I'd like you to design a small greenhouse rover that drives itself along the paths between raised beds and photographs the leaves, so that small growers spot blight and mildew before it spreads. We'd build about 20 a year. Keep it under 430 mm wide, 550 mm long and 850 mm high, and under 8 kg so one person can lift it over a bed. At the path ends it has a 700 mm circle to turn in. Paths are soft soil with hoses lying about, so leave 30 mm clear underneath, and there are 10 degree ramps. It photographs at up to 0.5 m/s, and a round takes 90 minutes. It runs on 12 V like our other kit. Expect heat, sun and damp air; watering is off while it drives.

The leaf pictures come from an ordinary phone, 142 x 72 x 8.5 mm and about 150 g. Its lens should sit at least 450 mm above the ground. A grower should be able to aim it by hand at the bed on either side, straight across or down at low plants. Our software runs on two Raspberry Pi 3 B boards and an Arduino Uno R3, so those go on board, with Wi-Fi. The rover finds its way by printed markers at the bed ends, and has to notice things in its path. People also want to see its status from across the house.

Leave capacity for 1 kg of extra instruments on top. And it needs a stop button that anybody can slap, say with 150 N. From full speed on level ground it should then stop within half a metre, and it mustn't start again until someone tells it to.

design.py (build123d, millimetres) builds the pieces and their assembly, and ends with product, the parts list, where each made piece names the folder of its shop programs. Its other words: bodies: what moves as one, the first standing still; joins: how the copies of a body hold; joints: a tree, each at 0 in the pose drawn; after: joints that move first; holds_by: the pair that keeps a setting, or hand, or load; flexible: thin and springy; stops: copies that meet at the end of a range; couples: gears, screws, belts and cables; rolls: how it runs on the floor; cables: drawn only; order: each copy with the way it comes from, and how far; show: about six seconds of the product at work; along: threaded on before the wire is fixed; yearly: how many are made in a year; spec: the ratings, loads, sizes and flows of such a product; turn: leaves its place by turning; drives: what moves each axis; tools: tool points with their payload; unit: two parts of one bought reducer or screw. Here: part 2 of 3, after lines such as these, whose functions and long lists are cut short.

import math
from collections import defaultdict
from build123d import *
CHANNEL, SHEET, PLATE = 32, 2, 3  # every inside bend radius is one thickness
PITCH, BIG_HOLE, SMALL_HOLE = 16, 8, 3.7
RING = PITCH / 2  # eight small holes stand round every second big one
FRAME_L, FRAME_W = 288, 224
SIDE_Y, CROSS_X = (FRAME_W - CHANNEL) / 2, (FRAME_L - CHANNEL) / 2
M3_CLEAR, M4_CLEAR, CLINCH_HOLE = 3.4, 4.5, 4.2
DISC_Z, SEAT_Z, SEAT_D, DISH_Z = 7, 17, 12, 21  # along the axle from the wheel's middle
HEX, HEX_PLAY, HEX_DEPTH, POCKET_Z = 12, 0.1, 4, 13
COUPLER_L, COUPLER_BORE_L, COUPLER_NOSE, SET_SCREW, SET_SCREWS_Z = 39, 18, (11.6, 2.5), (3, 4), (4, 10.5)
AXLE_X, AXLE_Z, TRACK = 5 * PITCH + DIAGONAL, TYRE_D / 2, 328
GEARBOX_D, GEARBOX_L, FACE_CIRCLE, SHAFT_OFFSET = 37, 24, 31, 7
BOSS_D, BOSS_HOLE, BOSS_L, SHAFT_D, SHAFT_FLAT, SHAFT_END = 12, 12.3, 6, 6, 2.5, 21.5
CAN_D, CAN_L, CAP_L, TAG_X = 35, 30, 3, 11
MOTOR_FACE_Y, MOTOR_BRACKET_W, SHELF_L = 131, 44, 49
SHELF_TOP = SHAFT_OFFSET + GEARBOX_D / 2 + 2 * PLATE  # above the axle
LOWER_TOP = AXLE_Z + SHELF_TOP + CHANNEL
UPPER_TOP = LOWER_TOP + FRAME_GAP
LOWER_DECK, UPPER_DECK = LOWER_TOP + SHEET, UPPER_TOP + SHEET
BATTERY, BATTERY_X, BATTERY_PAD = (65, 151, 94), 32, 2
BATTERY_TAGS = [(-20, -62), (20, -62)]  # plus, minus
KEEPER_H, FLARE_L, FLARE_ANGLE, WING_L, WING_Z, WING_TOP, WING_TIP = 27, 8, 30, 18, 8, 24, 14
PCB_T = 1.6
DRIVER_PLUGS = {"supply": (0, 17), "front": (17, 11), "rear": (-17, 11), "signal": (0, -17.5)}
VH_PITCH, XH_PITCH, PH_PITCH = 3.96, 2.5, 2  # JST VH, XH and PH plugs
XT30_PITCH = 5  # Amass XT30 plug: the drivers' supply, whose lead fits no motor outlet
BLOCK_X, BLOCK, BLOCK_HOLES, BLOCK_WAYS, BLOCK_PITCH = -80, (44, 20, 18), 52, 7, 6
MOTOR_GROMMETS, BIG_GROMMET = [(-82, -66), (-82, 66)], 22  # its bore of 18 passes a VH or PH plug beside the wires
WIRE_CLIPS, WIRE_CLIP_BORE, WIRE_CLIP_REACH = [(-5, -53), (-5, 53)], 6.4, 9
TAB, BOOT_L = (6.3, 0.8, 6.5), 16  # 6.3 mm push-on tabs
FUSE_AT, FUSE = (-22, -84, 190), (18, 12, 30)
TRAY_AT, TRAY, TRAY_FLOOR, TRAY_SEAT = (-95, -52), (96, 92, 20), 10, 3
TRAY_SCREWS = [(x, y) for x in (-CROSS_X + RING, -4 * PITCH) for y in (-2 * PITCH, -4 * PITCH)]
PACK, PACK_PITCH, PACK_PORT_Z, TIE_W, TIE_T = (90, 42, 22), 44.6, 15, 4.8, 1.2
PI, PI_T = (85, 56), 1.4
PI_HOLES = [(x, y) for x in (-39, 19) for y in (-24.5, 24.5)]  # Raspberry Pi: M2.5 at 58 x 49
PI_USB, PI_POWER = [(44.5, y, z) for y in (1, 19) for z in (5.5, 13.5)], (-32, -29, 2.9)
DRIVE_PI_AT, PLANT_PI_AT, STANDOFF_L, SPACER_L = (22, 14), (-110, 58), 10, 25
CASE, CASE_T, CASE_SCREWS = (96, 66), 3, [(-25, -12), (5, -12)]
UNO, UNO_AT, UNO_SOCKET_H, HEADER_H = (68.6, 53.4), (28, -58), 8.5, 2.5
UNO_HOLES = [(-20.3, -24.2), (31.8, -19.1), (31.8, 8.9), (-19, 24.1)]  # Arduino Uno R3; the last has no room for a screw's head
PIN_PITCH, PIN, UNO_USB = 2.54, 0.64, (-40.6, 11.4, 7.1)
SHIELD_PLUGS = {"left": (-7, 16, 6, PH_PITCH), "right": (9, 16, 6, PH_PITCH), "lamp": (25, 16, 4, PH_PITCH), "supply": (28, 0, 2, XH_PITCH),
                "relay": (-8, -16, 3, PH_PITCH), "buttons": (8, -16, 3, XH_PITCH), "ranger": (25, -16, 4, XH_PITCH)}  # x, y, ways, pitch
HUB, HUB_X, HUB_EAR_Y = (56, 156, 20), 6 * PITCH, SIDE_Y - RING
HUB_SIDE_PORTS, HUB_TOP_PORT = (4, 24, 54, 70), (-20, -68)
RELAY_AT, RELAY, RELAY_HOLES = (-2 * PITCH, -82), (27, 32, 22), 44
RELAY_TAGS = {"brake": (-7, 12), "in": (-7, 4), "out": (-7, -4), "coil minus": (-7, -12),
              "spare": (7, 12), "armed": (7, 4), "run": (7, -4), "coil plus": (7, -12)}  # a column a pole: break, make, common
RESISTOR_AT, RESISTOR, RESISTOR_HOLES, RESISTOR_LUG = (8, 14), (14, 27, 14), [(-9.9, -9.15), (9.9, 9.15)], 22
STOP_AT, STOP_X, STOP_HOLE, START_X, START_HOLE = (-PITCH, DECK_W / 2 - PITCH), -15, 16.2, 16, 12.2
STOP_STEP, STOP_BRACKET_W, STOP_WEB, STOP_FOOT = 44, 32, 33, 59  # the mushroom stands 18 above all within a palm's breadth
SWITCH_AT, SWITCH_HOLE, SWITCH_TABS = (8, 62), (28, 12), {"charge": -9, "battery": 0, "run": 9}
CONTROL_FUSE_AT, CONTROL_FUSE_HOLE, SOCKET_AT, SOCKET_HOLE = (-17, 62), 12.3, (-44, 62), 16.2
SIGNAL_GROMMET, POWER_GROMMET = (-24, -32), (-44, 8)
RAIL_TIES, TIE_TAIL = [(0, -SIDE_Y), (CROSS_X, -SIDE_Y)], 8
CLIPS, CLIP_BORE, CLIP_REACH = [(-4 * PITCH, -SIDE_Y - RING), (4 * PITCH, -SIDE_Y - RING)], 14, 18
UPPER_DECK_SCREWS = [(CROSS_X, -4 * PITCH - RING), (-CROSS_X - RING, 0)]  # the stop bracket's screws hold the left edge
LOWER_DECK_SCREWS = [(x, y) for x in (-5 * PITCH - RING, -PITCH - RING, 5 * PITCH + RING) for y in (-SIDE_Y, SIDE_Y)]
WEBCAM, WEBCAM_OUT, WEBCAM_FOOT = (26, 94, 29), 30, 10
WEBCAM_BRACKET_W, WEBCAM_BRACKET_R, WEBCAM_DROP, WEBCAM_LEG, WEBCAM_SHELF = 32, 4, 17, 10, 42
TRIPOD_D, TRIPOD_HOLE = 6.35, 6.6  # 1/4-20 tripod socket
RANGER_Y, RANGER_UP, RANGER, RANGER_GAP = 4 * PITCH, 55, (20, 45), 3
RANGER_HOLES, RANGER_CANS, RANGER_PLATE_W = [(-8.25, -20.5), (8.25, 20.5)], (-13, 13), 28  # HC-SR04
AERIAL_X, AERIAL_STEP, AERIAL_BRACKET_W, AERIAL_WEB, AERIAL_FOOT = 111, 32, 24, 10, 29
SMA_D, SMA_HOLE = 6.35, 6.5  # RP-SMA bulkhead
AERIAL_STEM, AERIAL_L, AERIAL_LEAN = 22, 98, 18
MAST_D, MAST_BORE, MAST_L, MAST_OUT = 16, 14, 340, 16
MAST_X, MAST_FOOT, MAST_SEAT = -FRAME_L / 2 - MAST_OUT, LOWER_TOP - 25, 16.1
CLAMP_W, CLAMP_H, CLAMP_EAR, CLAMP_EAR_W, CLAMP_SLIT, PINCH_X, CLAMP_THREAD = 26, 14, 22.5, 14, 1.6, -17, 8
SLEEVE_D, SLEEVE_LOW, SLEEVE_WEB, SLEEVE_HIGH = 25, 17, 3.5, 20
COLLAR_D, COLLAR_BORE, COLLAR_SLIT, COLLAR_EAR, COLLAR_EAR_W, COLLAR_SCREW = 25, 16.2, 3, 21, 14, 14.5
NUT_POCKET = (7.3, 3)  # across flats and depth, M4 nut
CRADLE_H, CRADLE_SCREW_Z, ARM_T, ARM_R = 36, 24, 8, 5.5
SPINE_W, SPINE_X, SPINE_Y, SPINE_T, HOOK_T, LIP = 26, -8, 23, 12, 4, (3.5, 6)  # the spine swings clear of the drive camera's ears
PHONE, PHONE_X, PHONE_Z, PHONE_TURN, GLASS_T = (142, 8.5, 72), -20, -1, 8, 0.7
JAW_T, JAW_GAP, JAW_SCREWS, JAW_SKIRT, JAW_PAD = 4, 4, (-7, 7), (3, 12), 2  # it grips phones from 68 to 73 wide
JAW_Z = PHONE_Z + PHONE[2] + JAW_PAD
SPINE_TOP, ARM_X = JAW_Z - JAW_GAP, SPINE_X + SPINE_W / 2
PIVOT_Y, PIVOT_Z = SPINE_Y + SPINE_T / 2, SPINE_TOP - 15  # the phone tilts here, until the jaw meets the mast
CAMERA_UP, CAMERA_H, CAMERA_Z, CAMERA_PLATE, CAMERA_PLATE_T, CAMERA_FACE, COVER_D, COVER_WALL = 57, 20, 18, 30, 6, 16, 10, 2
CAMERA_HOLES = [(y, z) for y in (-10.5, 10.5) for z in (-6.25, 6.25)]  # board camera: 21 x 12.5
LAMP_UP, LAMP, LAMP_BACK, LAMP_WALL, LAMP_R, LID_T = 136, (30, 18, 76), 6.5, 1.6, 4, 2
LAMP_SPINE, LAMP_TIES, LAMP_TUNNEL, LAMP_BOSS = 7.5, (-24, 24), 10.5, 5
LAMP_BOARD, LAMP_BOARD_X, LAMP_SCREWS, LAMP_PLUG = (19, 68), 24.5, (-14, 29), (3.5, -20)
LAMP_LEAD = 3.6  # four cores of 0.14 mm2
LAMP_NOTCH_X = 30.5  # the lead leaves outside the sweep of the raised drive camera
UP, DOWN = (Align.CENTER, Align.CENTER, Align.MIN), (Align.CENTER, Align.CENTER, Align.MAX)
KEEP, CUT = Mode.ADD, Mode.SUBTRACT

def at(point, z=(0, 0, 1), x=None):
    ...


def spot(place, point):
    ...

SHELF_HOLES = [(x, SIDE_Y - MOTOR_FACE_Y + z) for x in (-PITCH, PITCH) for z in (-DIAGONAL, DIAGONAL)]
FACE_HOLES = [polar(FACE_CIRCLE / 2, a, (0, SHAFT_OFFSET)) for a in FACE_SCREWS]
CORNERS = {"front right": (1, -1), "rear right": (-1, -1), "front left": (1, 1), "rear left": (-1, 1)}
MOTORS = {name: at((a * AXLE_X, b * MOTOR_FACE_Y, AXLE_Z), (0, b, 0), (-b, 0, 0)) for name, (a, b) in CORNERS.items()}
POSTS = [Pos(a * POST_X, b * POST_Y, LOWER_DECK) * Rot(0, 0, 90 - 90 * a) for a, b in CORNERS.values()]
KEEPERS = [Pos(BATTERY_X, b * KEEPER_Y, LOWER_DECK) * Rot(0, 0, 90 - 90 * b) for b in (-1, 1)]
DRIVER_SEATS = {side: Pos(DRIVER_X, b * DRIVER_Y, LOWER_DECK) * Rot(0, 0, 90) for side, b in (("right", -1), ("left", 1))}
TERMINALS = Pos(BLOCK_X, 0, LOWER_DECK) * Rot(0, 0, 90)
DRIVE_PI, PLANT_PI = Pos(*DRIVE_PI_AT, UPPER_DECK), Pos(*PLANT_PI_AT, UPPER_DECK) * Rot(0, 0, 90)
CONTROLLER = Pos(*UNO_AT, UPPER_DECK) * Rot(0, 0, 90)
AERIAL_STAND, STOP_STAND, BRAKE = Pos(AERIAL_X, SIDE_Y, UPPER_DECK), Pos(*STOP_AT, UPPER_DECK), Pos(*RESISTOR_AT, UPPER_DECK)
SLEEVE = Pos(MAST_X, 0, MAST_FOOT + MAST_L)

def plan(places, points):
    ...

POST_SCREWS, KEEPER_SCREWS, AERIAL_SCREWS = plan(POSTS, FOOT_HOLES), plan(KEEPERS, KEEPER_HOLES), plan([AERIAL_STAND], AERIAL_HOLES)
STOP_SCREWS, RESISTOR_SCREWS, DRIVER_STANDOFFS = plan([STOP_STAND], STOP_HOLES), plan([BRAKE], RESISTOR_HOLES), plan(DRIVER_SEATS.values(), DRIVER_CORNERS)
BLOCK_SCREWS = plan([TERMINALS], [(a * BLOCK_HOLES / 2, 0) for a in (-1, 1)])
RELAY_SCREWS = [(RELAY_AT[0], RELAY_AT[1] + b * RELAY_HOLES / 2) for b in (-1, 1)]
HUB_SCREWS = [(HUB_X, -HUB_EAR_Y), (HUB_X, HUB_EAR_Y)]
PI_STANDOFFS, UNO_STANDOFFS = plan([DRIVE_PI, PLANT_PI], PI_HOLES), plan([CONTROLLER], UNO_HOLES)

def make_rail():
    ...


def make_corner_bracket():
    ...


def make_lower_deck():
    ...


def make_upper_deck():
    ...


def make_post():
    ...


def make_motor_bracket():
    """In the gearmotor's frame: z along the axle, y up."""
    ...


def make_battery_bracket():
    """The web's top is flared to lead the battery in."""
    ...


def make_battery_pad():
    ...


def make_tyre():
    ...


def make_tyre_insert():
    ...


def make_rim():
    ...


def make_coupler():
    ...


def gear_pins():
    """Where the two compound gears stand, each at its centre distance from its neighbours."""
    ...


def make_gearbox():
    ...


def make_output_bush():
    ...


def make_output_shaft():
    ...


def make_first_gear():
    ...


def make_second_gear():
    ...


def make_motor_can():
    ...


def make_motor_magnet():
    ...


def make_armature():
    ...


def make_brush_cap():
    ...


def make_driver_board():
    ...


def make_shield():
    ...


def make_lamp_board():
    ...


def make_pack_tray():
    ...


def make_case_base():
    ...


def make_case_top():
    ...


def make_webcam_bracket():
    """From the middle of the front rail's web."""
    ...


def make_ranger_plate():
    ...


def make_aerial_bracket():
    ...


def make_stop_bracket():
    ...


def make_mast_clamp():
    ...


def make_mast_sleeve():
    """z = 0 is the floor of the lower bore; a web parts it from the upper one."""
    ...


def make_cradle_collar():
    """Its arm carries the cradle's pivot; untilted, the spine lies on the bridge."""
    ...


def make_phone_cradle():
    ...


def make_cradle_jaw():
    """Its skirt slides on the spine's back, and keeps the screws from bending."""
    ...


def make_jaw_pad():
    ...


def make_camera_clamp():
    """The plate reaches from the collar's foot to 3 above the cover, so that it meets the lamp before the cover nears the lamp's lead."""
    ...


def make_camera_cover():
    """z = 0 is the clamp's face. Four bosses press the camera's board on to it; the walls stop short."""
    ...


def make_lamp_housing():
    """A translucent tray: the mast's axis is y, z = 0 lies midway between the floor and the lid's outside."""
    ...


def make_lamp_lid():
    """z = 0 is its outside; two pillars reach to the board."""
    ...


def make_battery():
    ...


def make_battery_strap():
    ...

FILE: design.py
def make_brake_resistor():
    with BuildPart() as resistor:
        Box(*RESISTOR, align=UP)
        with Locations((0, 0, RESISTOR[2])), GridLocations(3.5, 0, 3, 1):  # ribs
            Box(1.5, RESISTOR[1], 1.5, align=DOWN, mode=CUT)
        with BuildSketch(), Locations(*RESISTOR_HOLES):
            RectangleRounded(8, 8, 1)
            Circle(1.6, mode=CUT)
        extrude(amount=2)
        with Locations((0, 0, RESISTOR[2] / 2)):
            Cylinder(1, 2 * RESISTOR_LUG + 4, rotation=(90, 0, 0))
    return resistor.part


def make_main_switch():
    length, width = SWITCH_HOLE
    with BuildPart() as switch:
        Box(length + 3, width + 3, 2, align=UP)
        with BuildSketch(Plane.XZ):
            Polygon((-11, 2), (11, 2), (11, 3), (0, 3.5), (-11, 7), align=None)
        extrude(amount=4.5, both=True)
        with BuildSketch():
            RectangleRounded(length - 0.2, width - 0.2, 1)
        extrude(amount=-18)
        with BuildSketch(Plane.XZ):  # barbs
            Polygon((-length / 2 - 0.5, -SHEET), (-length / 2 + 1, -8), (length / 2 - 1, -8), (length / 2 + 0.5, -SHEET), align=None)
        extrude(amount=2.5, both=True)
        with Locations(*[(x, 0, -18) for x in SWITCH_TABS.values()]):
            Box(TAB[1], TAB[0], TAB[2], align=DOWN)
    return switch.part


def make_stop_button():
    with BuildPart() as button:
        with BuildSketch(Plane.XZ) as section:
            Polygon((0, -26), (7, -26), (7, -12), (8, -12), (8, 0), (10, 0), (10, 4), (6, 4), (6, 12), (15, 12), (15, 21), (0, 22), align=None)
            fillet(section.vertices().filter_by(lambda v: v.X > 14 and v.Y > 20), 5)
        revolve(axis=Axis.Z)
        with Locations((0, 0, -26)), GridLocations(7, 0, 2, 1):
            Box(0.6, 2.8, 6, align=DOWN)
    return button.part


def make_start_button():
    with BuildPart() as button:
        with BuildSketch(Plane.XZ):
            Polygon((0, -16), (5, -16), (5, -10), (6, -10), (6, 0), (7.5, 0), (7.5, 2), (4.5, 2), (4.5, 4), (0, 4), align=None)
        revolve(axis=Axis.Z)
        with Locations((0, 0, -16)), GridLocations(7, 0, 2, 1):
            Box(0.6, 2.8, 6, align=DOWN)
    return button.part


def make_charge_socket():
    with BuildPart() as socket:
        with BuildSketch(Plane.XZ):
            Polygon((0, -10), (8, -10), (8, 0), (9.5, 0), (9.5, 2), (8, 2), (8, 8), (6.5, 8), (6.5, 3), (6, 3), (6, 7), (0, 7), align=None)
        revolve(axis=Axis.Z)
        with Locations((0, 6, 3)):  # keyway
            Box(2, 3, 4, align=UP, mode=CUT)
        with GridLocations(7, 0, 2, 1):
            Cylinder(1.2, 7, align=UP, mode=CUT)
        with Locations((0, 0, -10)), GridLocations(7, 0, 2, 1):
            Cylinder(1.3, 5, align=DOWN)
    return socket.part


def make_control_fuse():
    with BuildPart() as holder:
        with BuildSketch(Plane.XZ):
            Polygon((0, -24), (5, -24), (5, -10), (6, -10), (6, 0), (7.5, 0), (7.5, 2.5), (6, 2.5), (5.5, 10), (0, 10), align=None)
        revolve(axis=Axis.Z)
        with Locations((0, 0, -24)), GridLocations(7, 0, 2, 1):
            Box(0.6, 2.8, 6, align=DOWN)
    return holder.part


def p_clip(bore, reach, height):
    with BuildPart() as clip:
        with BuildSketch(Plane.YZ):
            with Locations((-reach, height)):
                Circle(bore / 2 + 1)
            with Locations((-reach / 2 + 2.25, 1)):
                Rectangle(reach + 4.5, 2)
            with Locations((-reach, height)):
                Circle(bore / 2, mode=CUT)
        extrude(amount=4, both=True)
        Hole(M3_CLEAR / 2)
    return clip.part


def make_webcam():
    depth, width, height = WEBCAM
    with BuildPart() as webcam:
        with BuildSketch(Plane.YZ), Locations((0, WEBCAM_FOOT + height / 2)):
            RectangleRounded(width, height, 11)
        extrude(amount=depth / 2, both=True)
        fillet(webcam.edges().group_by(Axis.X)[0], 7)
        fillet(webcam.edges().group_by(Axis.X)[-1], 1.5)
        with BuildSketch():
            RectangleRounded(depth, 40, 5)
        extrude(amount=WEBCAM_FOOT - 3)
        Box(12, 16, WEBCAM_FOOT + 2, align=UP)
        with BuildSketch(Plane.YZ.offset(depth / 2)), Locations((0, WEBCAM_FOOT + height / 2)):
            Circle(9)
            with GridLocations(60, 0, 2, 1), GridLocations(3.5, 0, 4, 1):  # microphone slots
                SlotOverall(12, 1.5, rotation=90)
        extrude(amount=-2, mode=CUT)
        Cylinder(TRIPOD_D / 2, 7, align=UP, mode=CUT)
    return webcam.part


def make_webcam_lens():
    with BuildPart() as lens:
        Cylinder(9, 1.5, align=UP)
    return lens.part


def thumb_screw(d, length, knob, neck):
    with BuildPart() as screw:
        with BuildSketch(Plane.XY.offset(neck)):
            Circle(knob / 2)
            with PolarLocations(knob / 2 + 1, 8):
                Circle(2.2, mode=CUT)
        extrude(amount=8)
        Cylinder(d * 0.9, neck, align=UP)
        Cylinder(d / 2, length, align=DOWN)
    return screw.part


def make_ranger():
    with BuildPart() as board:
        Box(*RANGER, PCB_T, align=UP)
        with Locations(*RANGER_HOLES):
            Hole(1.05)
        with Locations((-7, 0, PCB_T)):
            Box(4, 10, 3.5, align=UP)
        with Locations((RANGER[0] / 2 + 4, 0, PCB_T)):  # four-pin header with its plug
            Box(14, 10.2, 2.6, align=UP)
    return board.part


def make_ranger_can():
    with BuildPart() as can:
        Cylinder(8, 12, align=UP)
        with Locations((0, 0, 12)):
            Hole(6.5, 1.5)
    return can.part


def make_aerial_jack():
    with BuildPart() as jack:
        with BuildSketch():
            RegularPolygon(4, 6, major_radius=False)
        extrude(amount=-2)
        Cylinder(SMA_D / 2, 10, align=UP)
        Cylinder(2.2, 8, align=DOWN)
    return jack.part


def make_aerial():
    with BuildPart() as aerial:
        Cylinder(6, AERIAL_STEM, align=UP)
        with Locations((0, 0, AERIAL_STEM)):
            Cylinder(7, 13, rotation=(90, 0, 0))
        with Locations(Pos(0, 0, AERIAL_STEM) * Rot(0, AERIAL_LEAN, 0)):
            Cone(6.2, 3.5, AERIAL_L - 2, align=UP)
        fillet(aerial.edges().sort_by(Axis.Z)[-1], 2)
        Cylinder(SMA_D / 2, 7, align=UP, mode=CUT)
    return aerial.part


def make_phone():
    """Its back lies on y = 0; the camera looks to -y."""
    length, thickness, width = PHONE
    with BuildPart() as phone:
        with BuildSketch(Plane.XZ):
            RectangleRounded(length, width, 7)
        extrude(amount=-thickness)
        fillet(phone.edges().group_by(Axis.Y)[0] + phone.edges().group_by(Axis.Y)[-1], 1.2)
        with Locations(at((14 - length / 2, 0, width / 2 - 16), (0, -1, 0))):
            Cylinder(6, 1.5, align=UP)
        with Locations(at((14 - length / 2, -1.5, width / 2 - 16), (0, -1, 0))):
            Hole(3.5, 0.6)
        with Locations((length / 2, thickness / 2)):
            Box(10, 1.8, 6.8, mode=CUT)
        add(make_phone_glass(), mode=CUT)
    return phone.part


def make_phone_glass():
    with BuildPart() as glass:
        with BuildSketch(Plane.XZ.offset(-PHONE[1])):
            RectangleRounded(PHONE[0] - 3, PHONE[2] - 3, 5.5)
        extrude(amount=GLASS_T)
    return glass.part


def make_board_camera():
    with BuildPart() as camera:
        Box(25, 24, 1, align=UP)
        Box(8.5, 8.5, 5, align=UP)
        Cylinder(3.7, COVER_D - 0.5, align=UP)
        with Locations((0, -9.5)):
            Box(7, 5, 4, align=UP)
        with Locations(*CAMERA_HOLES):
            Hole(1.15)
    return camera.part


# ---- Standard parts

def button_screw(d, length):
    head, height, key = {2.5: (4.7, 1.4, 1.5), 3: (5.7, 1.65, 2)}[d]
    with BuildPart() as screw:
        with BuildSketch(Plane.XZ):
            with BuildLine():
                Polyline((0.2 * head, height), (0, height), (0, -length), (d / 2, -length), (d / 2, 0), (head / 2, 0), (head / 2, 0.25))
                RadiusArc((head / 2, 0.25), (0.2 * head, height), -0.55 * head)
            make_face()
        revolve(axis=Axis.Z)
        with BuildSketch(Plane.XY.offset(height)):
            RegularPolygon(key / 2, 6, major_radius=False)
        extrude(amount=-0.6 * height, mode=CUT)
    return screw.part


def cap_screw(d, length):
    head, key = {2: (3.8, 1.5), 3: (5.5, 2.5), 4: (7, 3)}[d]
    with BuildPart() as screw:
        Cylinder(head / 2, d, align=UP)
        Cylinder(d / 2, length, align=DOWN)
        with BuildSketch(Plane.XY.offset(d)):
            RegularPolygon(key / 2, 6, major_radius=False)
        extrude(amount=-0.55 * d, mode=CUT)
    return screw.part


def tapping_screw(length):
    with BuildPart() as screw:
        with BuildSketch(Plane.XZ):
            Polygon((0, -length), (0.2, -length), (1.1, 1.75 - length), (1.1, 0), (2.1, 0), (2.1, 1.05), (1.4, 1.8), (0, 1.8), align=None)
        revolve(axis=Axis.Z)
        with Locations((0, 0, 1.8)):
            Box(2, 0.5, 1.8, mode=CUT)
            Box(0.5, 2, 1.8, mode=CUT)
    return screw.part


def make_set_screw():
    with BuildPart() as screw:
        Cylinder(SET_SCREW[0] / 2, SET_SCREW[1], align=DOWN)
        chamfer(screw.edges().group_by(Axis.Z)[0], 0.35)
        with BuildSketch():
            RegularPolygon(0.75, 6, major_radius=False)
        extrude(amount=-1.5, mode=CUT)
    return screw.part


def nut(d, flats, height, collar=0):
    with BuildPart() as part:
        with BuildSketch():
            RegularPolygon(flats / 2, 6, major_radius=False)
        extrude(amount=height)
        if collar:
            Cylinder(flats / 2 - 0.3, height + collar, align=UP)
        Hole(d / 2)
    return part.part


def sleeve(bore, d, length):
    with BuildPart() as part:
        Cylinder(d / 2, length, align=UP)
        Hole(bore / 2)
    return part.part


def make_insert():
    with BuildPart() as insert:
        Cylinder(2, 5, align=DOWN)
        Hole(1.5)
    return insert.part


def make_spacer():
    with BuildPart() as spacer:
        with BuildSketch():
            RegularPolygon(2.25, 6, major_radius=False)
        extrude(amount=SPACER_L)
        Cylinder(1.25, 6, align=DOWN)
        with Locations((0, 0, SPACER_L)):
            Hole(1.25, 8)
    return spacer.part


# ---- Where each copy lies, in the order of assembly
# Screws that go into metal without a lock nut (gearboxes, couplers, wheels, mast clamps, boards) take medium thread-lock; no join says so

copies, order, joins, bodies = defaultdict(list), [], [], defaultdict(list)
ABOVE, BELOW, FRONT, REAR = (0, 0, 1), (0, 0, -1), (1, 0, 0), (-1, 0, 0)


def fit(piece, *places, body=None):
    """Adds copies of a piece, and gives their names."""
    names = [f"{piece}-{len(copies[piece]) + k + 1}" for k in range(len(places))]
    copies[piece] += places
    if body:
        bodies[body] += names
    return names


def way(place, direction=ABOVE):
    return [round(v, 4) + 0 for v in Vector(spot(place, direction)) - place.position]


def put(names, direction, travel=40):
    order.append({"put": names, "from": direction, "travel": travel})
    return names


def lead_in(names, *moves):
    order.append({"put": names, "path": moves})
    return names


def wrap(names, how):
    order.append({"put": names, "in_place": how})
    return names


def join(how, others, *names):
    joins.extend([name, other, how] for name in names for other in others)


def built_aside(name, first):
    """The steps from the first on make a group."""
    order[first:] = [{"group": name, "steps": order[first:]}]
    return [f"@{name}"]


def inward(place):
    """The way out of the rail in which a place lies, toward the middle of the frame; None outside the rails."""
    x, y, _ = place.position
    if abs(x) > CROSS_X - CHANNEL / 2:
        return (-math.copysign(CHANNEL, x), 0, 0)
    return (0, -math.copysign(CHANNEL, y), 0) if abs(y) > SIDE_Y - CHANNEL / 2 else None


def past_post(place):
    """The way down out of a frame, between the posts."""
    x, y, _ = place.position
    return [(-math.copysign(CHANNEL / 2, x), 0, 0)] * (abs(x) > 2 * CHANNEL) + [(0, -math.copysign(CHANNEL, y), 0)] * (abs(x) > FRAME_L / 2 - CHANNEL and abs(y) > 2 * CHANNEL) + [(0, 0, -CHANNEL)]


def screws(piece, places, travel=40, body=None):
    names = fit(piece, *places, body=body)
    for direction in dict.fromkeys(tuple(way(p)) for p in places):
        put([n for n, p in zip(names, places) if tuple(way(p)) == direction], direction, travel)
    return names


def enter(piece, places, lift, onward=lambda place: []):
    """Screws or nuts that come in through a rail's open side, then along their axis."""
    names, paths = fit(piece, *places), [(tuple(lift * v for v in way(p)), inward(p), *onward(p)) for p in places]
    for path in dict.fromkeys(paths):
        lead_in([n for n, own in zip(names, paths) if own == path], *filter(None, path))


def nuts_for(places, grip):
    return [p * Pos(0, 0, -grip) * Rot(180, 0, 0) for p in places]


def bolts(piece, places, grip, *onward):
    screws(piece, places)
    enter("Lock nut", nuts_for(places, grip), 10, *onward)


def deck_bolts(points, deck, over=0):
    """Through a deck, what lies on it and the rail under it, if there is one."""
    for on_rail in (True, False):
        grip = over + SHEET * (1 + on_rail)
        places = [p for p in (Pos(*point, deck + over) for point in points) if bool(inward(p)) == on_rail]
        bolts("Screw M3x10" if grip <= 5 else "Screw M3x12", places, grip, past_post if deck == UPPER_DECK else lambda place: [])


def frame(top):
    """The corner brackets go on the cross rails first, while a socket can reach their nuts."""
    middle = top - CHANNEL / 2
    corners = [(at((a * FRAME_L / 2, b * FRAME_W / 2, middle), (0, 0, -a * b), (a, 0, 0)), a) for a, b in CORNERS.values()]
    put(fit("Rail", *[Pos(0, 0, middle) * Rot(0, 0, turn) * Pos(0, -CROSS_X) for turn in (90, 270)]), ABOVE, 60)
    for corner, a in corners:
        put(fit("Corner bracket", corner), (a, 0, 0), 80)
        places = [corner * at((SHEET, PITCH, z), FRONT, (0, 1, 0)) for z in (-RING, RING)]
        screws("Screw M3x10", places)
        screws("Lock nut", nuts_for(places, 2 * SHEET))
    put(fit("Rail", *[Pos(0, 0, middle) * Rot(0, 0, turn) * Pos(0, -SIDE_Y) for turn in (0, 180)]), ABOVE, 60)
    bolts("Screw M3x10", [corner * at((-3 * PITCH + x, -SHEET, 0), (0, -1, 0), ABOVE) for corner, _ in corners for x in (-RING, RING)], 2 * SHEET)


def feet_bolts(screw, z, direction, grip):
    """The heads lie inside the rails, where a key reaches them through the opposite holes."""
    places = [at((*point, z), direction, FRONT) for point in POST_SCREWS]
    enter(screw, places, 14)
    screws("Lock nut", nuts_for(places, grip), 15)


# Lower frame and drives
frame(LOWER_TOP)
GEARMOTOR, MOTOR_AXIS = {}, Pos(0, SHAFT_OFFSET, -GEARBOX_L)
for name, motor in MOTORS.items():
    put(fit("Motor bracket", motor), BELOW)
    bolts("Screw M3x10", [motor * at((x, SHELF_TOP - PLATE, z), (0, -1, 0), FRONT) for x, z in SHELF_HOLES], PLATE + SHEET)
    moving = [fit("Armature", motor * MOTOR_AXIS, body=f"{name} rotor"), fit("First gear", motor * Pos(*gear_pins()[0]), body=f"{name} first gear"),
              fit("Second gear", motor * Pos(*gear_pins()[1]), body=f"{name} second gear"), fit("Output shaft", motor, body=f"{name} wheel")]
    GEARMOTOR[name] = [names[0] for names in moving] + fit("Gearbox", motor)
    put(GEARMOTOR[name] + fit("Motor can", motor * MOTOR_AXIS) + fit("Output bush", motor * Pos(0, 0, -4)) + fit("Brush cap", motor * MOTOR_AXIS * Pos(0, 0, -CAN_L))
        + fit("Motor magnet", *[motor * MOTOR_AXIS * Rot(0, 0, turn) for turn in (20, 200)]), way(motor, BELOW), 30)
    screws("Screw M3x6", [motor * Pos(*hole, PLATE) for hole in FACE_HOLES])

# Lower deck
standoffs = fit("Standoff M3", *[Pos(*p, LOWER_TOP) for p in DRIVER_STANDOFFS])
order.append({"group": "lower deck", "steps": [{"put": fit("Lower deck", Pos(0, 0, LOWER_TOP))}, {"put": standoffs, "from": BELOW, "travel": 20}]})
join("press", ["Lower deck-1"], *standoffs)  # self-clinching, drawn without their flush heads
put(["@lower deck"], ABOVE)
deck_bolts(LOWER_DECK_SCREWS, LOWER_DECK)
put(fit("Large grommet", *[Pos(*p, LOWER_TOP) for p in MOTOR_GROMMETS]), ABOVE)
RISE = STANDOFF_L - SHEET
DRIVERS = {side: seat * Pos(0, 0, RISE) for side, seat in DRIVER_SEATS.items()}
put(fit("Driver board", *DRIVERS.values()), ABOVE)
screws("Screw M3x6", [Pos(*p, LOWER_DECK + RISE + PCB_T) for p in DRIVER_STANDOFFS])
put(fit("Terminal block", TERMINALS), ABOVE)
deck_bolts(BLOCK_SCREWS, LOWER_DECK, 3)
HANGERS = [Pos(*p, LOWER_TOP) * Rot(180, 0, 180 * (p[1] > 0)) for p in WIRE_CLIPS]
put(fit("Wire clip", *HANGERS), BELOW)
bolts("Screw M3x10", [Pos(*p, LOWER_DECK) for p in WIRE_CLIPS], SHEET + 2)
put(fit("Battery bracket", *KEEPERS), ABOVE)
deck_bolts(KEEPER_SCREWS, LOWER_DECK, SHEET)
join("glue", ["Lower deck-1"], *put(fit("Battery pad", Pos(BATTERY_X, 0, LOWER_DECK)), ABOVE))

# Posts and upper frame
put(fit("Post", *POSTS), ABOVE)
feet_bolts("Screw M3x12", LOWER_TOP - SHEET, BELOW, 2 * SHEET + PLATE)
frame(UPPER_TOP)
feet_bolts("Screw M3x10", UPPER_TOP - CHANNEL + SHEET, ABOVE, SHEET + PLATE)
NOSE = Pos(FRAME_L / 2, 0, UPPER_TOP - CHANNEL / 2)
put(fit("Webcam bracket", NOSE), FRONT)
bolts("Screw M3x10", [NOSE * at((SHEET, y, 0), FRONT, ABOVE) for y in (-RING, RING)], 2 * SHEET)
RANGER_PLATE = NOSE * at((0, RANGER_Y, 0), FRONT, (0, 1, 0))
put(fit("Ranger plate", RANGER_PLATE), FRONT)
bolts("Screw M3x10", [RANGER_PLATE * Pos(x, 0, PLATE) * Rot(0, 0, 90) for x in (-RING, RING)], PLATE + SHEET)
MAST_CLAMPS = [Pos(MAST_X, 0, top - CHANNEL / 2) for top in (LOWER_TOP, UPPER_TOP)]
put(fit("Mast clamp", *MAST_CLAMPS), REAR)
for clamp in MAST_CLAMPS:
    screws("Screw M3x8", [clamp * at((MAST_OUT + SHEET, y, 0), FRONT) for y in (-RING, RING)])

# Upper deck
standoffs = fit("Standoff M2.5", *[Pos(*p, UPPER_TOP) for p in PI_STANDOFFS]) + fit("Standoff M3", *[Pos(*p, UPPER_TOP) for p in UNO_STANDOFFS])
order.append({"group": "upper deck", "steps": [{"put": fit("Upper deck", Pos(0, 0, UPPER_TOP))}, {"put": standoffs, "from": BELOW, "travel": 20}]})
join("press", ["Upper deck-1"], *standoffs)  # self-clinching, drawn without their flush heads
put(["@upper deck"], ABOVE, 80)
deck_bolts(UPPER_DECK_SCREWS, UPPER_DECK)
put(fit("Large grommet", Pos(*SIGNAL_GROMMET, UPPER_TOP), Pos(*POWER_GROMMET, UPPER_TOP)), ABOVE)
STOP, START = (STOP_STAND * Pos(x, 0, STOP_STEP) for x in (STOP_X, START_X))
start = len(order)
put(fit("Stop bracket", STOP_STAND), ABOVE)
for piece, button in (("Stop button", STOP), ("Start button", START)):
    put(fit(piece, button), ABOVE)
    screws(f"{piece} nut", nuts_for([button], PLATE))
put(built_aside("buttons", start), ABOVE, 60)
deck_bolts(STOP_SCREWS, UPPER_DECK, PLATE)
put(fit("Brake resistor", BRAKE), ABOVE)
deck_bolts(RESISTOR_SCREWS, UPPER_DECK, 2)
join("snap", ["Upper deck-1"], *put(fit("Main switch", Pos(*SWITCH_AT, UPPER_DECK)), ABOVE))
put(fit("Charge socket", Pos(*SOCKET_AT, UPPER_DECK)), ABOVE)
put(fit("Charge socket nut", at((*SOCKET_AT, UPPER_TOP), BELOW)), BELOW)
put(fit("Control fuse", Pos(*CONTROL_FUSE_AT, UPPER_DECK)), ABOVE)
put(fit("Control fuse nut", at((*CONTROL_FUSE_AT, UPPER_TOP), BELOW)), BELOW)
put(fit("Relay", Pos(*RELAY_AT, UPPER_DECK)), ABOVE)
deck_bolts(RELAY_SCREWS, UPPER_DECK, 2)
HUB_AT = Pos(HUB_X, 0, UPPER_DECK)
put(fit("USB hub", HUB_AT), ABOVE)
deck_bolts(HUB_SCREWS, UPPER_DECK, 2)
put(fit("Cable clip", *[Pos(*p, UPPER_DECK) for p in CLIPS]), ABOVE)
deck_bolts(CLIPS, UPPER_DECK, 2)
put(fit("Aerial bracket", AERIAL_STAND), ABOVE)
deck_bolts(AERIAL_SCREWS, UPPER_DECK, SHEET)
put(fit("Pack tray", Pos(*TRAY_AT, UPPER_DECK)), ABOVE)
deck_bolts(TRAY_SCREWS, UPPER_DECK, TRAY_SEAT)
PACKS = [Pos(TRAY_AT[0], TRAY_AT[1] + b * PACK_PITCH / 2, UPPER_DECK + TRAY_FLOOR) for b in (-1, 1)]
join("tie", put(fit("USB pack", *PACKS), ABOVE) + ["Pack tray-1"], *wrap(fit("Pack tie", Pos(*TRAY_AT, UPPER_DECK)), "tied"))
put(fit("Case base", PLANT_PI), ABOVE)
deck_bolts(plan([PLANT_PI], CASE_SCREWS), UPPER_DECK, CASE_T)
for place, rail in zip(RAIL_TIES, ("Rail-7", "Rail-5")):
    join("tie", ["Upper deck-1", rail], *wrap(fit("Rail tie", Pos(*place, UPPER_DECK)), "tied"))

COMPUTERS = [DRIVE_PI * Pos(0, 0, RISE + SPACER_L), PLANT_PI * Pos(0, 0, RISE)]
screws("Spacer", [DRIVE_PI * Pos(*hole, RISE) for hole in PI_HOLES])
for computer in COMPUTERS:
    board, *sockets = put(fit("Computer", computer) + fit("Computer sockets", computer) + fit("Computer inlet", computer), ABOVE)
    join("solder", [board], *sockets)
screws("Spacer", [COMPUTERS[1] * Pos(*hole, PI_T) for hole in PI_HOLES])
CASE_TOP = COMPUTERS[1] * Pos(0, 0, PI_T + SPACER_L)
put(fit("Case top", CASE_TOP), ABOVE)
screws("Screw M2.5x8", [place * Pos(*hole, z) for place, z in ((COMPUTERS[0], PI_T), (CASE_TOP, CASE_T)) for hole in PI_HOLES])
UNO_BOARD = CONTROLLER * Pos(0, 0, RISE)
joins.append([*put(fit("Microcontroller", UNO_BOARD) + fit("Controller socket", UNO_BOARD), ABOVE), "solder"])
screws("Screw M3x6", [UNO_BOARD * Pos(*hole, PCB_T) for hole in UNO_HOLES[:-1]])
SHIELD_AT = UNO_BOARD * Pos(0, 0, PCB_T + UNO_SOCKET_H + HEADER_H)
headers = [fit(piece, SHIELD_AT * Pos(0, 0, -HEADER_H))[0] for piece in ("Power header", "Signal header")]
order.append({"group": "shield", "steps": [{"put": fit("Shield", SHIELD_AT)}, {"put": headers, "from": BELOW, "travel": 20}]})
join("solder", ["Shield-1"], *headers)
join("press", ["Microcontroller-1"], *headers)
put(["@shield"], ABOVE)

# Sensors and aerial
WEBCAM_AT = NOSE * Pos(WEBCAM_OUT, 0, -WEBCAM_DROP)
put(fit("Webcam", WEBCAM_AT) + fit("Webcam lens", WEBCAM_AT * at((WEBCAM[0] / 2 - 2, 0, WEBCAM_FOOT + WEBCAM[2] / 2), FRONT)), ABOVE, 60)
screws("Tripod screw", [WEBCAM_AT * at((0, 0, -SHEET), BELOW)])
RANGER_AT = RANGER_PLATE * Pos(0, RANGER_UP, PLATE + RANGER_GAP)
put(fit("Ranger spacer", *[RANGER_AT * Pos(*hole, -RANGER_GAP) for hole in RANGER_HOLES]), FRONT)
put(fit("Ranger", RANGER_AT) + fit("Ranger can", *[RANGER_AT * Pos(0, y, PCB_T) for y in RANGER_CANS]), FRONT)
screws("Screw M2x12", ranger_screws := [RANGER_AT * Pos(*hole, PCB_T) for hole in RANGER_HOLES])
screws("Lock nut M2", nuts_for(ranger_screws, PCB_T + RANGER_GAP + PLATE), 8)
JACK = AERIAL_STAND * Pos(0, 0, AERIAL_STEP - SHEET)
lead_in(fit("Aerial jack", JACK), (0, 0, -11), (0, 40, 0))
screws("Jack nut", [JACK * Pos(0, 0, SHEET)])
screws("Aerial", [JACK * Pos(0, 0, 2 * SHEET)])

# Mast
LOWER_MAST, UPPER_MAST = Pos(MAST_X, 0, MAST_FOOT), SLEEVE * Pos(0, 0, SLEEVE_WEB)
TILT = way(UPPER_MAST)  # up along the mast
join("clamp", ["Mast clamp-1", "Mast clamp-2"], *put(fit("Mast tube", LOWER_MAST), ABOVE, MAST_L))
screws("Screw M4x14", [clamp * at((PINCH_X, -CLAMP_EAR_W / 2, 0), (0, -1, 0)) for clamp in MAST_CLAMPS])  # to 0.8 N m, which the tube's wall bears
put(fit("Mast sleeve", SLEEVE), ABOVE)
join("glue", ["Mast sleeve-1"], "Mast tube-1", *put(fit("Mast tube", UPPER_MAST), TILT))


def pinch(piece, collar, z, side, body):
    """The screw and the trapped nut that draw a collar shut."""
    screws("Nut M4", [collar * at((-COLLAR_SCREW, side * (COLLAR_EAR_W / 2 - NUT_POCKET[1]), z), (0, side, 0), ABOVE)], body=body)
    screws(piece, [collar * at((-COLLAR_SCREW, -side * COLLAR_EAR_W / 2, z), (0, -side, 0))], body=body)


CRADLE = UPPER_MAST * Pos(0, 0, SLEEVE_HIGH) * Rot(0, 0, PHONE_TURN)
PHONE_AT = CRADLE * Pos(PHONE_X, SPINE_Y + SPINE_T, PHONE_Z + PHONE[2] / 2)
PIVOT = CRADLE * at((ARM_X, PIVOT_Y, PIVOT_Z), FRONT, ABOVE)
JAW_HOLES = [CRADLE * Pos(SPINE_X + x, PIVOT_Y, JAW_Z) for x in JAW_SCREWS]
PADS = [CRADLE * Pos(SPINE_X, SPINE_Y + SPINE_T + PHONE[1] / 2, z - JAW_PAD) for z in (PHONE_Z, JAW_Z)]
start = len(order)
put(fit("Cradle collar", CRADLE, body="plant camera"), TILT)
pinch("Thumb screw", CRADLE * Rot(0, 0, 90), CRADLE_SCREW_Z, -1, "plant camera")
put(fit("Phone cradle", CRADLE, body="phone"), way(CRADLE, (0, 1, 0)))
# The pivot's lock nut presses a wave washer flat, so that the phone tilts by hand and stays
screws("Lock nut M4", nuts_for([PIVOT], SPINE_W - NUT_POCKET[1]), body="phone")
screws("Washer M4", [PIVOT * Pos(0, 0, ARM_T)], body="plant camera")
screws("Wave washer", [PIVOT * Pos(0, 0, ARM_T + 0.8)], body="plant camera")
screws("Screw M4x40", [PIVOT * Pos(0, 0, ARM_T + 1.3)], 50, "phone")
# The inserts are knurled and melted in
join("press", ["Phone cradle-1"], *screws("Insert", [hole * Pos(0, 0, -JAW_GAP) for hole in JAW_HOLES], body="phone"))
join("glue", ["Phone cradle-1"], *put(fit("Jaw pad", PADS[0], body="phone"), TILT, 90))
put(fit("Phone", PHONE_AT, body="phone") + fit("Phone glass", PHONE_AT, body="phone"), TILT, 90)
jaw = len(order)
put(fit("Cradle jaw", CRADLE * Pos(SPINE_X, 0, JAW_Z + JAW_T) * Rot(0, 180, 0), body="phone"), TILT)
join("glue", ["Cradle jaw-1"], *put(fit("Jaw pad", PADS[1], body="phone"), way(CRADLE, BELOW)))
put(built_aside("jaw", jaw), TILT)
screws("Screw M3x12", [hole * Pos(0, 0, JAW_T) for hole in JAW_HOLES], body="phone")  # they come tight on the phone: the gap under the jaw is its travel
put(built_aside("plant camera", start), TILT, MAST_L)

CAMERA_CLAMP = UPPER_MAST * Pos(0, 0, CAMERA_UP)
CAMERA_AT = CAMERA_CLAMP * at((CAMERA_FACE, 0, CAMERA_Z), FRONT, (0, 1, 0))
start = len(order)
put(fit("Camera clamp", CAMERA_CLAMP, body="drive camera"), TILT)
pinch("Screw M4x14", CAMERA_CLAMP, CAMERA_H / 2, 1, "drive camera")
put(fit("Board camera", CAMERA_AT, body="drive camera"), way(CAMERA_AT))
put(fit("Camera cover", CAMERA_AT, body="drive camera"), way(CAMERA_AT))
screws("Tapping screw", [CAMERA_AT * Pos(*hole, COVER_D) for hole in CAMERA_HOLES], body="drive camera")
put(built_aside("drive camera", start), TILT, MAST_L)

join("press", ["Mast tube-2"], *put(fit("Mast cap", UPPER_MAST * Pos(0, 0, MAST_L)), TILT))
LAMP_AT = UPPER_MAST * at((0, 0, LAMP_UP + LAMP[2] / 2), (0, -1, 0), FRONT)
LAMP_PCB = LAMP_AT * Pos(LAMP_BOARD_X, 0, LAMP_WALL + LAMP_BOSS - LAMP[1] / 2)
put(fit("Lamp housing", LAMP_AT), way(UPPER_MAST, FRONT))
put(fit("Lamp board", LAMP_PCB), way(LAMP_AT))
put(fit("Lamp lid", LAMP_AT * Pos(0, 0, LAMP[1] / 2) * Rot(180, 0, 0)), way(LAMP_AT))
screws("Tapping screw", [LAMP_AT * Pos(LAMP_BOARD_X, y, LAMP[1] / 2) for y in LAMP_SCREWS])
join("tie", ["Lamp housing-1", "Mast tube-2"], *wrap(fit("Lamp tie", *[UPPER_MAST * Pos(0, 0, LAMP_UP + LAMP[2] / 2 + z) for z in LAMP_TIES]), "tied"))

# Wheels
for name, motor in MOTORS.items():
    body, outward, wheel = f"{name} wheel", way(motor), motor * Pos(0, 0, TRACK / 2 - MOTOR_FACE_Y)
    coupler = wheel * Pos(0, 0, POCKET_Z - COUPLER_L)
    put(fit("Coupler", coupler, body=body), outward)
    screws("Set screw", [coupler * at((0, SHAFT_FLAT + SET_SCREW[1], z), (0, 1, 0)) for z in SET_SCREWS_Z], 15, body)
    rim, foam, tyre = (fit(piece, wheel, body=body) for piece in ("Rim", "Tyre insert", "Tyre"))
    # The tyre is stretched over the rim's flange
    order.append({"group": body, "steps": [{"put": rim}, {"put": foam, "from": outward, "travel": 60}, {"put": tyre, "in_place": "opened"}]})
    join("glue", rim, *tyre)
    put([f"@{body}"], outward, 70)
    put(fit("Washer M4", wheel * Pos(0, 0, SEAT_Z), body=body), outward)
    screws("Screw M4x14", [wheel * Pos(0, 0, SEAT_Z + 0.8)], body=body)

# The battery goes in last, from the left side over its bracket, and comes out the same way; its strap runs clear of both brackets
CELL = Pos(BATTERY_X, 0, LOWER_DECK + BATTERY_PAD)
lead_in(fit("Battery", CELL), (0, 0, KEEPER_H + FLARE_L), (0, FRAME_W, 0))
join("tie", ["Battery-1", "Lower deck-1"], *wrap(fit("Battery strap", Pos(BATTERY_X, 0, LOWER_DECK)), "tied"))
put(fit("Fuse holder", Pos(*FUSE_AT)), (0, -1, 0), 60)  # it hangs in the plus lead, by its two wires


# Receptacles and plugs, held by their own springs
def boot(piece, host, tab):
    """Pushes a receptacle on a tab, and gives the place where its wire leaves."""
    join("press", [host], *put(fit(piece, tab), way(tab), 30))
    return tab * Pos(0, 0, BOOT_L)


def plug(piece, host, place, body=None):
    join("press", [host], *put(fit(piece, place, body=body), way(place), 12))
    return place


SIDEWAYS = (0, 1, 0)
BATTERY_PLUS, BATTERY_MINUS = (boot(piece, "Battery-1", CELL * Pos(*tag, BATTERY[2] + 1.5)) for piece, tag in zip(("Plus boot", "Minus boot"), BATTERY_TAGS))
SWITCH_TAG = {name: boot("Plus boot", "Main switch-1", at((SWITCH_AT[0] + x, SWITCH_AT[1], UPPER_DECK - 18), BELOW, SIDEWAYS)) for name, x in SWITCH_TABS.items()}
POWER_BOOTS = {"brake": "Minus boot", "in": "Plus boot", "out": "Plus boot"}
RELAY_TAG = {name: boot(POWER_BOOTS.get(name, "Control boot"), "Relay-1", Pos(RELAY_AT[0] + x, RELAY_AT[1] + y, UPPER_DECK + RELAY[2]))
             for name, (x, y) in RELAY_TAGS.items() if name != "spare"}
PACK_PLUGS = [plug("USB-A plug", f"USB pack-{k + 1}", pack * at((-PACK[0] / 2, 0, PACK_PORT_Z), REAR, SIDEWAYS)) for k, pack in enumerate(PACKS)]
INLET_PLUGS = [plug("Micro-USB plug", f"Computer inlet-{k + 1}", pi * at(PI_POWER, (0, -1, 0), FRONT)) for k, pi in enumerate(COMPUTERS)]
UPLINK_PLUG = plug("USB-A plug", "Computer sockets-1", COMPUTERS[0] * at(PI_USB[2], FRONT, SIDEWAYS))
PLANT_PLUGS = [plug(piece, "Computer sockets-2", COMPUTERS[1] * at(PI_USB[k], FRONT, SIDEWAYS)) for piece, k in (("USB-A plug", 3), ("Wi-Fi adapter", 1))]
HUB_PLUGS = [plug("USB-A plug", "USB hub-1", HUB_AT * at((-HUB[0] / 2, y, HUB[2] / 2), REAR, SIDEWAYS)) for y in HUB_SIDE_PORTS[2:]]
TOP_PLUG = plug("USB-A plug", "USB hub-1", HUB_AT * at((*HUB_TOP_PORT, HUB[2]), ABOVE, SIDEWAYS))
UNO_PLUG = plug("USB-B plug", "Controller socket-1", UNO_BOARD * at(UNO_USB, REAR, SIDEWAYS))
PHONE_PLUG = plug("Angled plug", "Phone-1", PHONE_AT * at((PHONE[0] / 2, PHONE[1] / 2, 0), FRONT, ABOVE), "phone")


# ---- Cables
# At the boards the wires end in JST and XT30 housings, which are not drawn; at motors, buttons, socket, resistor and control fuse they are soldered and sleeved

def tip(plug_place, length):
    return plug_place * Pos(0, 0, length + 4)


def pin(board, plug_at, number, ways, pitch):
    return board * Pos(plug_at[0] + (number - (ways - 1) / 2) * pitch, plug_at[1], PCB_T)


def shield_pin(name, number):
    x, y, ways, pitch = SHIELD_PLUGS[name]
    return pin(SHIELD_AT, (x, y), number, ways, pitch)


def tags(place, drop):
    """The two solder tags under a button, socket or fuse holder."""
    return [place * at((x, 0, -drop), BELOW) for x in (3.5, -3.5)]


def down(centre, z, x=0, y=0, sense=-1):
    """A point in a grommet, passed upright."""
    return (centre[0] + x, centre[1] + y, z), (0, 0, sense)


def coil(x, y, z, radius, turns, start, drift):
    """Spare length, wound in an upright plane."""
    angles = [math.radians(start + 90 * k) for k in range(round(4 * turns) + 1)]
    return [((x + radius * math.cos(a), y + drift * k / 4, z + radius * math.sin(a)), (-math.sin(a), drift / 6 / radius, math.cos(a))) for k, a in enumerate(angles)]


def lead(d, finish, start, *between, end, body="frame"):
    """A cable that leaves one place along its z, runs through points, and enters the other against its z."""
    given = [(tuple(start.position), way(start)), *[p if len(p) == 2 else (p, None) for p in between], (tuple(end.position), way(end, BELOW))]
    points = [Vector(p) for p, _ in given]
    ways = [Vector(own) if own else (points[k] - points[k - 1]).normalized() + (points[k + 1] - points[k]).normalized() for k, (_, own) in enumerate(given)]
    cables.append({"d": d, "finish": finish, "through": [[body if k == 0 else "frame", [round(v, 2) for v in p], [round(v, 3) for v in w.normalized()]] for k, (p, w) in enumerate(zip(points, ways))]})


cables = []
RED, BLACK, GREY, YELLOW, ORANGE = "#d8283a plastic", "#202022 rubber", "#77787a plastic", "#e0b828 plastic", "#e8702a plastic"
MAIN, FEED, BRANCH, THIN, JUMPER, USB, USB_THICK = 3.6, 2.6, 2.2, 1.5, 1.4, 3.2, 5  # outside diameters: 2.5, 1.25, 0.75, 0.22 and 0.14 mm2, and USB leads
PLUS, MINUS = ([TERMINALS * Pos((k - BLOCK_WAYS // 2) * BLOCK_PITCH, b * BLOCK[1] / 4, BLOCK[2] - 4) for k in range(BLOCK_WAYS)] for b in (-1, 1))
(STOP_OUT, STOP_IN), (START_OUT, START_IN) = tags(STOP, 32), tags(START, 22)
(CONTROL_IN, CONTROL_OUT), (CHARGE_PLUS, CHARGE_MINUS) = tags(Pos(*CONTROL_FUSE_AT, UPPER_DECK), 30), tags(Pos(*SOCKET_AT, UPPER_DECK), 15)
BRAKE_IN, BRAKE_OUT = (BRAKE * at((-1, b * RESISTOR_LUG, RESISTOR[2] / 2), REAR) for b in (-1, 1))

# Battery, fuse, main switch, relay, brake resistor and charge socket
lead(MAIN, RED, BATTERY_PLUS, (0, -70, 247), (-14, -80, 236), (spot(Pos(*FUSE_AT), (0, 0, FUSE[2] / 2 + 6)), BELOW), end=Pos(*FUSE_AT) * Pos(0, 0, FUSE[2] / 2 - 5))
lead(MAIN, RED, at(FUSE_AT, BELOW) * Pos(0, 0, FUSE[2] / 2 - 5), (spot(Pos(*FUSE_AT), (0, 0, -FUSE[2] / 2 - 6)), BELOW), ((-35, -85, 156), REAR), ((-48, -83, 172), ABOVE), (-44, -74, 210), (-54, -58, 246), (-36, 10, 262), (-6, 50, 263), end=SWITCH_TAG["battery"])
lead(MAIN, RED, SWITCH_TAG["run"], (8, 46, 268), (-22, 22, 274), down(POWER_GROMMET, 306, 3, 3, 1), down(POWER_GROMMET, 332, 3, 3, 1), (-48, -14, 388), (-44, -56, 394), end=RELAY_TAG["in"])
lead(MAIN, RED, RELAY_TAG["out"], (-32, -66, 408), (-36, -18, 414), down(POWER_GROMMET, 332, 3, -3), down(POWER_GROMMET, 300, 3, -3), (-58, -46, 250), (-44, -60, 206), (-62, -34, 178), end=PLUS[0])
lead(MAIN, BLACK, BATTERY_MINUS, (38, -54, 256), (0, -48, 252), (-44, -40, 216), (-76, -24, 178), end=MINUS[0])
lead(FEED, BLACK, RELAY_TAG["brake"], (-28, -60, 378), (-10, -46, 362), (-8, -26, 338), (-5, -13, 329), end=BRAKE_IN)
lead(FEED, BLACK, BRAKE_OUT, (-10, 30, 330), (-34, 16, 342), down(POWER_GROMMET, 330, -3, 4), down(POWER_GROMMET, 300, -3, 4), (-72, 6, 226), end=MINUS[3])
lead(FEED, RED, SWITCH_TAG["charge"], ((-21, 69, 272), REAR), end=CHARGE_PLUS)
lead(FEED, BLACK, CHARGE_MINUS, (-62, 44, 256), (-80, 24, 190), end=MINUS[6])

# Control rail and stop circuit
lead(THIN, RED, SWITCH_TAG["run"], ((2, 68, 271), REAR), end=CONTROL_IN)
lead(THIN, RED, CONTROL_OUT, (-28, 44, 278), (-40, 22, 286), down(POWER_GROMMET, 304, 0, 7, 1), down(POWER_GROMMET, 332, 0, 7, 1), (-30, -6, 414), (16, -24, 420), end=shield_pin("supply", 0))
lead(THIN, BLACK, shield_pin("supply", 1), (12, -18, 408), (-28, -4, 402), down(POWER_GROMMET, 332, -3, -4), down(POWER_GROMMET, 300, -3, -4), (-70, -12, 226), end=MINUS[2])
lead(THIN, YELLOW, STOP_OUT, ((-17, STOP_AT[1], 326), FRONT), end=START_IN)
for k, (finish, tag) in enumerate(((RED, STOP_IN), (YELLOW, STOP_OUT), (ORANGE, START_OUT))):
    x = 2 * k - 31
    lead(THIN, finish, tag, (tag.position.X - 3 * (k - 1) * k, 82, 326), ((x, 66, 326), (0, -1, 0)), (x, 46, 338), (x + 2, 18, 386), (4 - 2 * k, -22, 406 - 2 * k), (34, -44, 394 - 2 * k), end=shield_pin("buttons", k))
for k, (finish, tag) in enumerate(((YELLOW, "armed"), (ORANGE, "run"), (BLACK, "coil minus"))):
    lead(THIN, finish, RELAY_TAG[tag], (-12 - 6 * k, -78 - 4 * k, 388 + 5 * k), (24, -72 - 2 * k, 386 + 4 * k), end=shield_pin("relay", k))
lead(THIN, ORANGE, RELAY_TAG["run"], ((RELAY_AT[0] + 14, RELAY_AT[1] - 8, 370), (0, -1, 0)), end=RELAY_TAG["coil plus"])

# To each driver board its supply and six signal wires; from it two wires to each motor
JUMPER_COLOURS = [BLACK, ORANGE, "white plastic", YELLOW, "#6a4a30 plastic", RED, GREY, "#7a4a9a plastic"]
for n, (side, driver) in enumerate(DRIVERS.items()):
    for k, (finish, rail) in enumerate(((RED, PLUS), (BLACK, MINUS))):
        tap, pad = rail[(1, 5)[n]], pin(driver, DRIVER_PLUGS["supply"], k, 2, XT30_PITCH)
        lead(FEED, finish, tap, tuple((tap.position + pad.position) / 2 + Vector(0, 0, 26 + 6 * k)), end=pad)
    for k in range(6):
        first, last, rank = shield_pin(side, k), pin(driver, DRIVER_PLUGS["signal"], k, 6, PH_PITCH), (5 * (6 * n + k)) % 12
        slot, crown, swing = (2.8 * (k % 3 - 1), 2.8 * (2 * n + k // 3 - 1.5)), 384 + 3.4 * rank, 4.6 * ((7 * rank) % 12)
        lead(JUMPER, JUMPER_COLOURS[(6 * n + k) % 8], first, (first.position.X - 18 - swing / 4, first.position.Y + 2 * k, crown), (SIGNAL_GROMMET[0] - swing, -44 + 8 * n, crown - 12),
             down(SIGNAL_GROMMET, 334, *slot), down(SIGNAL_GROMMET, 290, *slot), (last.position.X - 8 - slot[0], (SIGNAL_GROMMET[1] + last.position.Y) / 2, 215), end=last)
for name, (a, b) in CORNERS.items():
    (axle, side), grommet_at = name.split(), MOTOR_GROMMETS[b > 0]
    for k, finish in enumerate((RED, "white plastic")):
        pad, x, y = pin(DRIVERS[side], DRIVER_PLUGS[axle], k, 2, VH_PITCH), 2 * a, 4 * k - 2
        tag = MOTORS[name] * MOTOR_AXIS * at(((2 * k - 1) * TAG_X, 0, -CAN_L - CAP_L - 5), BELOW)
        clip = spot(HANGERS[b > 0], (0, 2.4 * (k - 0.5) * b - WIRE_CLIP_REACH, WIRE_CLIP_BORE / 2 + 1))
        under = [(-56, b * 56 + y, 98), *[((clip[0] + step, *clip[1:]), FRONT) for step in (-5, 5)], (tag.position.X - 22, b * 42 + y, 88)] if a > 0 else [(tag.position.X, b * 46, 80)]
        lead(BRANCH, finish, pad, ((pad.position.X + grommet_at[0] + x) / 2, (pad.position.Y + grommet_at[1] + y) / 2, 166 + 4 * a), down(grommet_at, 132, x, y), down(grommet_at, 112, x, y), *under, end=tag)

# Lamp, ranger and aerial; the lamp's lead hangs outside the mast, with a plug at each end
NOTCH = [(spot(LAMP_AT, (LAMP_NOTCH_X, y - LAMP[2] / 2, LAMP[1] / 2 - LID_T - LAMP_LEAD / 2)), way(UPPER_MAST, BELOW)) for y in (LAMP_WALL, 0)]
lead(LAMP_LEAD, BLACK, LAMP_PCB * Pos(*LAMP_PLUG) * at((0, -6, PCB_T + 2.5), (0, -1, 0)), *NOTCH, *[spot(UPPER_MAST, p) for p in ((36, -9, 122), (36, -20, 102), (35, -24, 74), (36, -22, 44))],
     (-116, -10, 456), (-80, 0, 438), (-36, -12, 420), (-2, -26, 400), end=shield_pin("lamp", 1.5))
for k in range(4):
    first, x = RANGER_AT * at((RANGER[0] / 2 + 11, (k - 1.5) * PIN_PITCH, PCB_T + 1.3), FRONT), (k - 1) * JUMPER
    bow = [(152 + x, 110, 370), (146 + x, 98, 392), (134 + x, 74, 386), (124 + x, 40, 354), (96, -4, 349 + x), (74, -24 + x, 366), (54, -32 + x, 378)] if k < 3 else [
        (148, 98, 372), (136, 82, 388), (124, 30, 366), (110, -30, 374), (76, -40, 404), (52, -36, 412)]
    lead(JUMPER, "#3a86dc plastic" if k < 3 else "#b8c860 plastic", first, *bow, end=shield_pin("ranger", k))
lead(2.8, BLACK, JACK * at((0, 0, -8), BELOW), (102, 103, 330), (94, 108, 348), (106, 106, 384), (94, 62, 428), (58, 40, 444), (12, 22, 436), (-40, 18, 424), (-84, 34, 398), (-100, 96, 380), (-102, 132, 364), end=tip(PLANT_PLUGS[1], 14))

# USB leads; those to the mast have a spare turn for the clamps' travel
CLIP_RUN = [((x, y - CLIP_REACH, UPPER_DECK + 1), FRONT) for x, y in CLIPS]
lead(USB_THICK, BLACK, tip(PACK_PLUGS[0], 14), ((-176, -93, 343), (0, -1, -0.2)), (-154, -117, 337), (-110, -122, 326), CLIP_RUN[0], (-40, -124, 303), (-12, -127, 286), (26, -126, 300), CLIP_RUN[1],
     (86, -114, 340), (70, -102, 370), (40, -98, 391), (6, -84, 396), (-9, -60, 374), end=tip(INLET_PLUGS[0], 12))
lead(USB, BLACK, tip(PACK_PLUGS[1], 14), (-170, -32, 358), (-156, -30, 370), (-100, -8, 364), (-52, 14, 354), (-48, 25, 338), end=tip(INLET_PLUGS[1], 12))
lead(USB_THICK, BLACK, tip(TOP_PLUG, 14), (62, -84, 396), (28, -94, 428), (-18, -96, 419), (-56, -102, 404), (-78, -112, 364), (-84, -131, 318), (-76, -122, 274),
     *coil(-44, -112, 265, 17, 2.25, 225, 6), (-8, -101, 262), (24, -104, 252), *coil(50, -104, 266, 16, 2.5, 270, -6), (24, -140, 296), (17, -146, 322), end=tip(UNO_PLUG, 12))
lead(USB, GREY, tip(UPLINK_PLUG, 14), (104, 18, 356), (108, -24, 354), end=HUB_AT * at((10, -50, HUB[2]), (0, 1, 1)))
lead(USB, BLACK, WEBCAM_AT * at((-3, WEBCAM[1] / 2, WEBCAM_FOOT + WEBCAM[2] / 2), SIDEWAYS), (170, 92, 304), (168, 76, 280), (166, 20, 264), (140, -8, 262), (40, 4, 272), (-30, 8, 280),
     down(POWER_GROMMET, 306, 6, 0, 1), down(POWER_GROMMET, 330, 6, 0, 1), (-26, 16, 345), (0, 30, 341), (22, 46, 335), end=tip(HUB_PLUGS[0], 14))
lead(USB, GREY, CAMERA_AT * at((0, -12, 2.5), (0, -1, 0)), (-124, 4, 462), (-84, 8, 438), (-52, 20, 392), *coil(-16, 28, 396, 22, 1, 270, 6), (18, 44, 370), (30, 64, 346), end=tip(HUB_PLUGS[1], 14), body="drive camera")
lead(USB, BLACK, PHONE_PLUG * at((-9, 0, 4), REAR), (-116, 59, 436), *coil(-118, 68, 396, 24, 1, 180, 8), (-132, 108, 376), (-128, 134, 362), end=tip(PLANT_PLUGS[0], 14), body="phone")

if __name__ == "__main__":
    def laid(name, piece):
        return [place * piece for place in copies[name]]

    assembly = Compound(children=[
        *laid("Rail", make_rail()),  # Rail
        *laid("Corner bracket", make_corner_bracket()),  # Corner bracket
        *laid("Lower deck", make_lower_deck()),  # Lower deck
        *laid("Upper deck", make_upper_deck()),  # Upper deck
        *laid("Post", make_post()),  # Post
        *laid("Motor bracket", make_motor_bracket()),  # Motor bracket
        *laid("Battery bracket", make_battery_bracket()),  # Battery bracket
        *laid("Battery pad", make_battery_pad()),  # Battery pad
        *laid("Tyre insert", make_tyre_insert()),  # Tyre insert
        *laid("Rim", make_rim()),  # Rim
        *laid("Coupler", make_coupler()),  # Coupler
        *laid("Driver board", make_driver_board()),  # Driver board
        *laid("Shield", make_shield()),  # Shield
        *laid("Lamp board", make_lamp_board()),  # Lamp board
        *laid("Pack tray", make_pack_tray()),  # Pack tray
        *laid("Case base", make_case_base()),  # Case base
        *laid("Case top", make_case_top()),  # Case top
        *laid("Webcam bracket", make_webcam_bracket()),  # Webcam bracket
        *laid("Ranger plate", make_ranger_plate()),  # Ranger plate
        *laid("Aerial bracket", make_aerial_bracket()),  # Aerial bracket
        *laid("Stop bracket", make_stop_bracket()),  # Stop bracket
        *laid("Mast clamp", make_mast_clamp()),  # Mast clamp
        *laid("Mast sleeve", make_mast_sleeve()),  # Mast sleeve
        *laid("Cradle collar", make_cradle_collar()),  # Cradle collar
        *laid("Phone cradle", make_phone_cradle()),  # Phone cradle
        *laid("Cradle jaw", make_cradle_jaw()),  # Cradle jaw
        *laid("Jaw pad", make_jaw_pad()),  # Jaw pad
        *laid("Camera clamp", make_camera_clamp()),  # Camera clamp
        *laid("Camera cover", make_camera_cover()),  # Camera cover
        *laid("Lamp housing", make_lamp_housing()),  # Lamp housing
        *laid("Lamp lid", make_lamp_lid()),  # Lamp lid
        *laid("Gearbox", make_gearbox()),  # Gearbox
        *laid("Output bush", make_output_bush()),  # Output bush
        *laid("Output shaft", make_output_shaft()),  # Output shaft
        *laid("First gear", make_first_gear()),  # First gear
        *laid("Second gear", make_second_gear()),  # Second gear
        *laid("Motor can", make_motor_can()),  # Motor can
        *laid("Motor magnet", make_motor_magnet()),  # Motor magnet
        *laid("Armature", make_armature()),  # Armature
        *laid("Brush cap", make_brush_cap()),  # Brush cap
        *laid("Tyre", make_tyre()),  # Tyre
        *laid("Battery", make_battery()),  # Battery
        *laid("Battery strap", make_battery_strap()),  # Battery strap
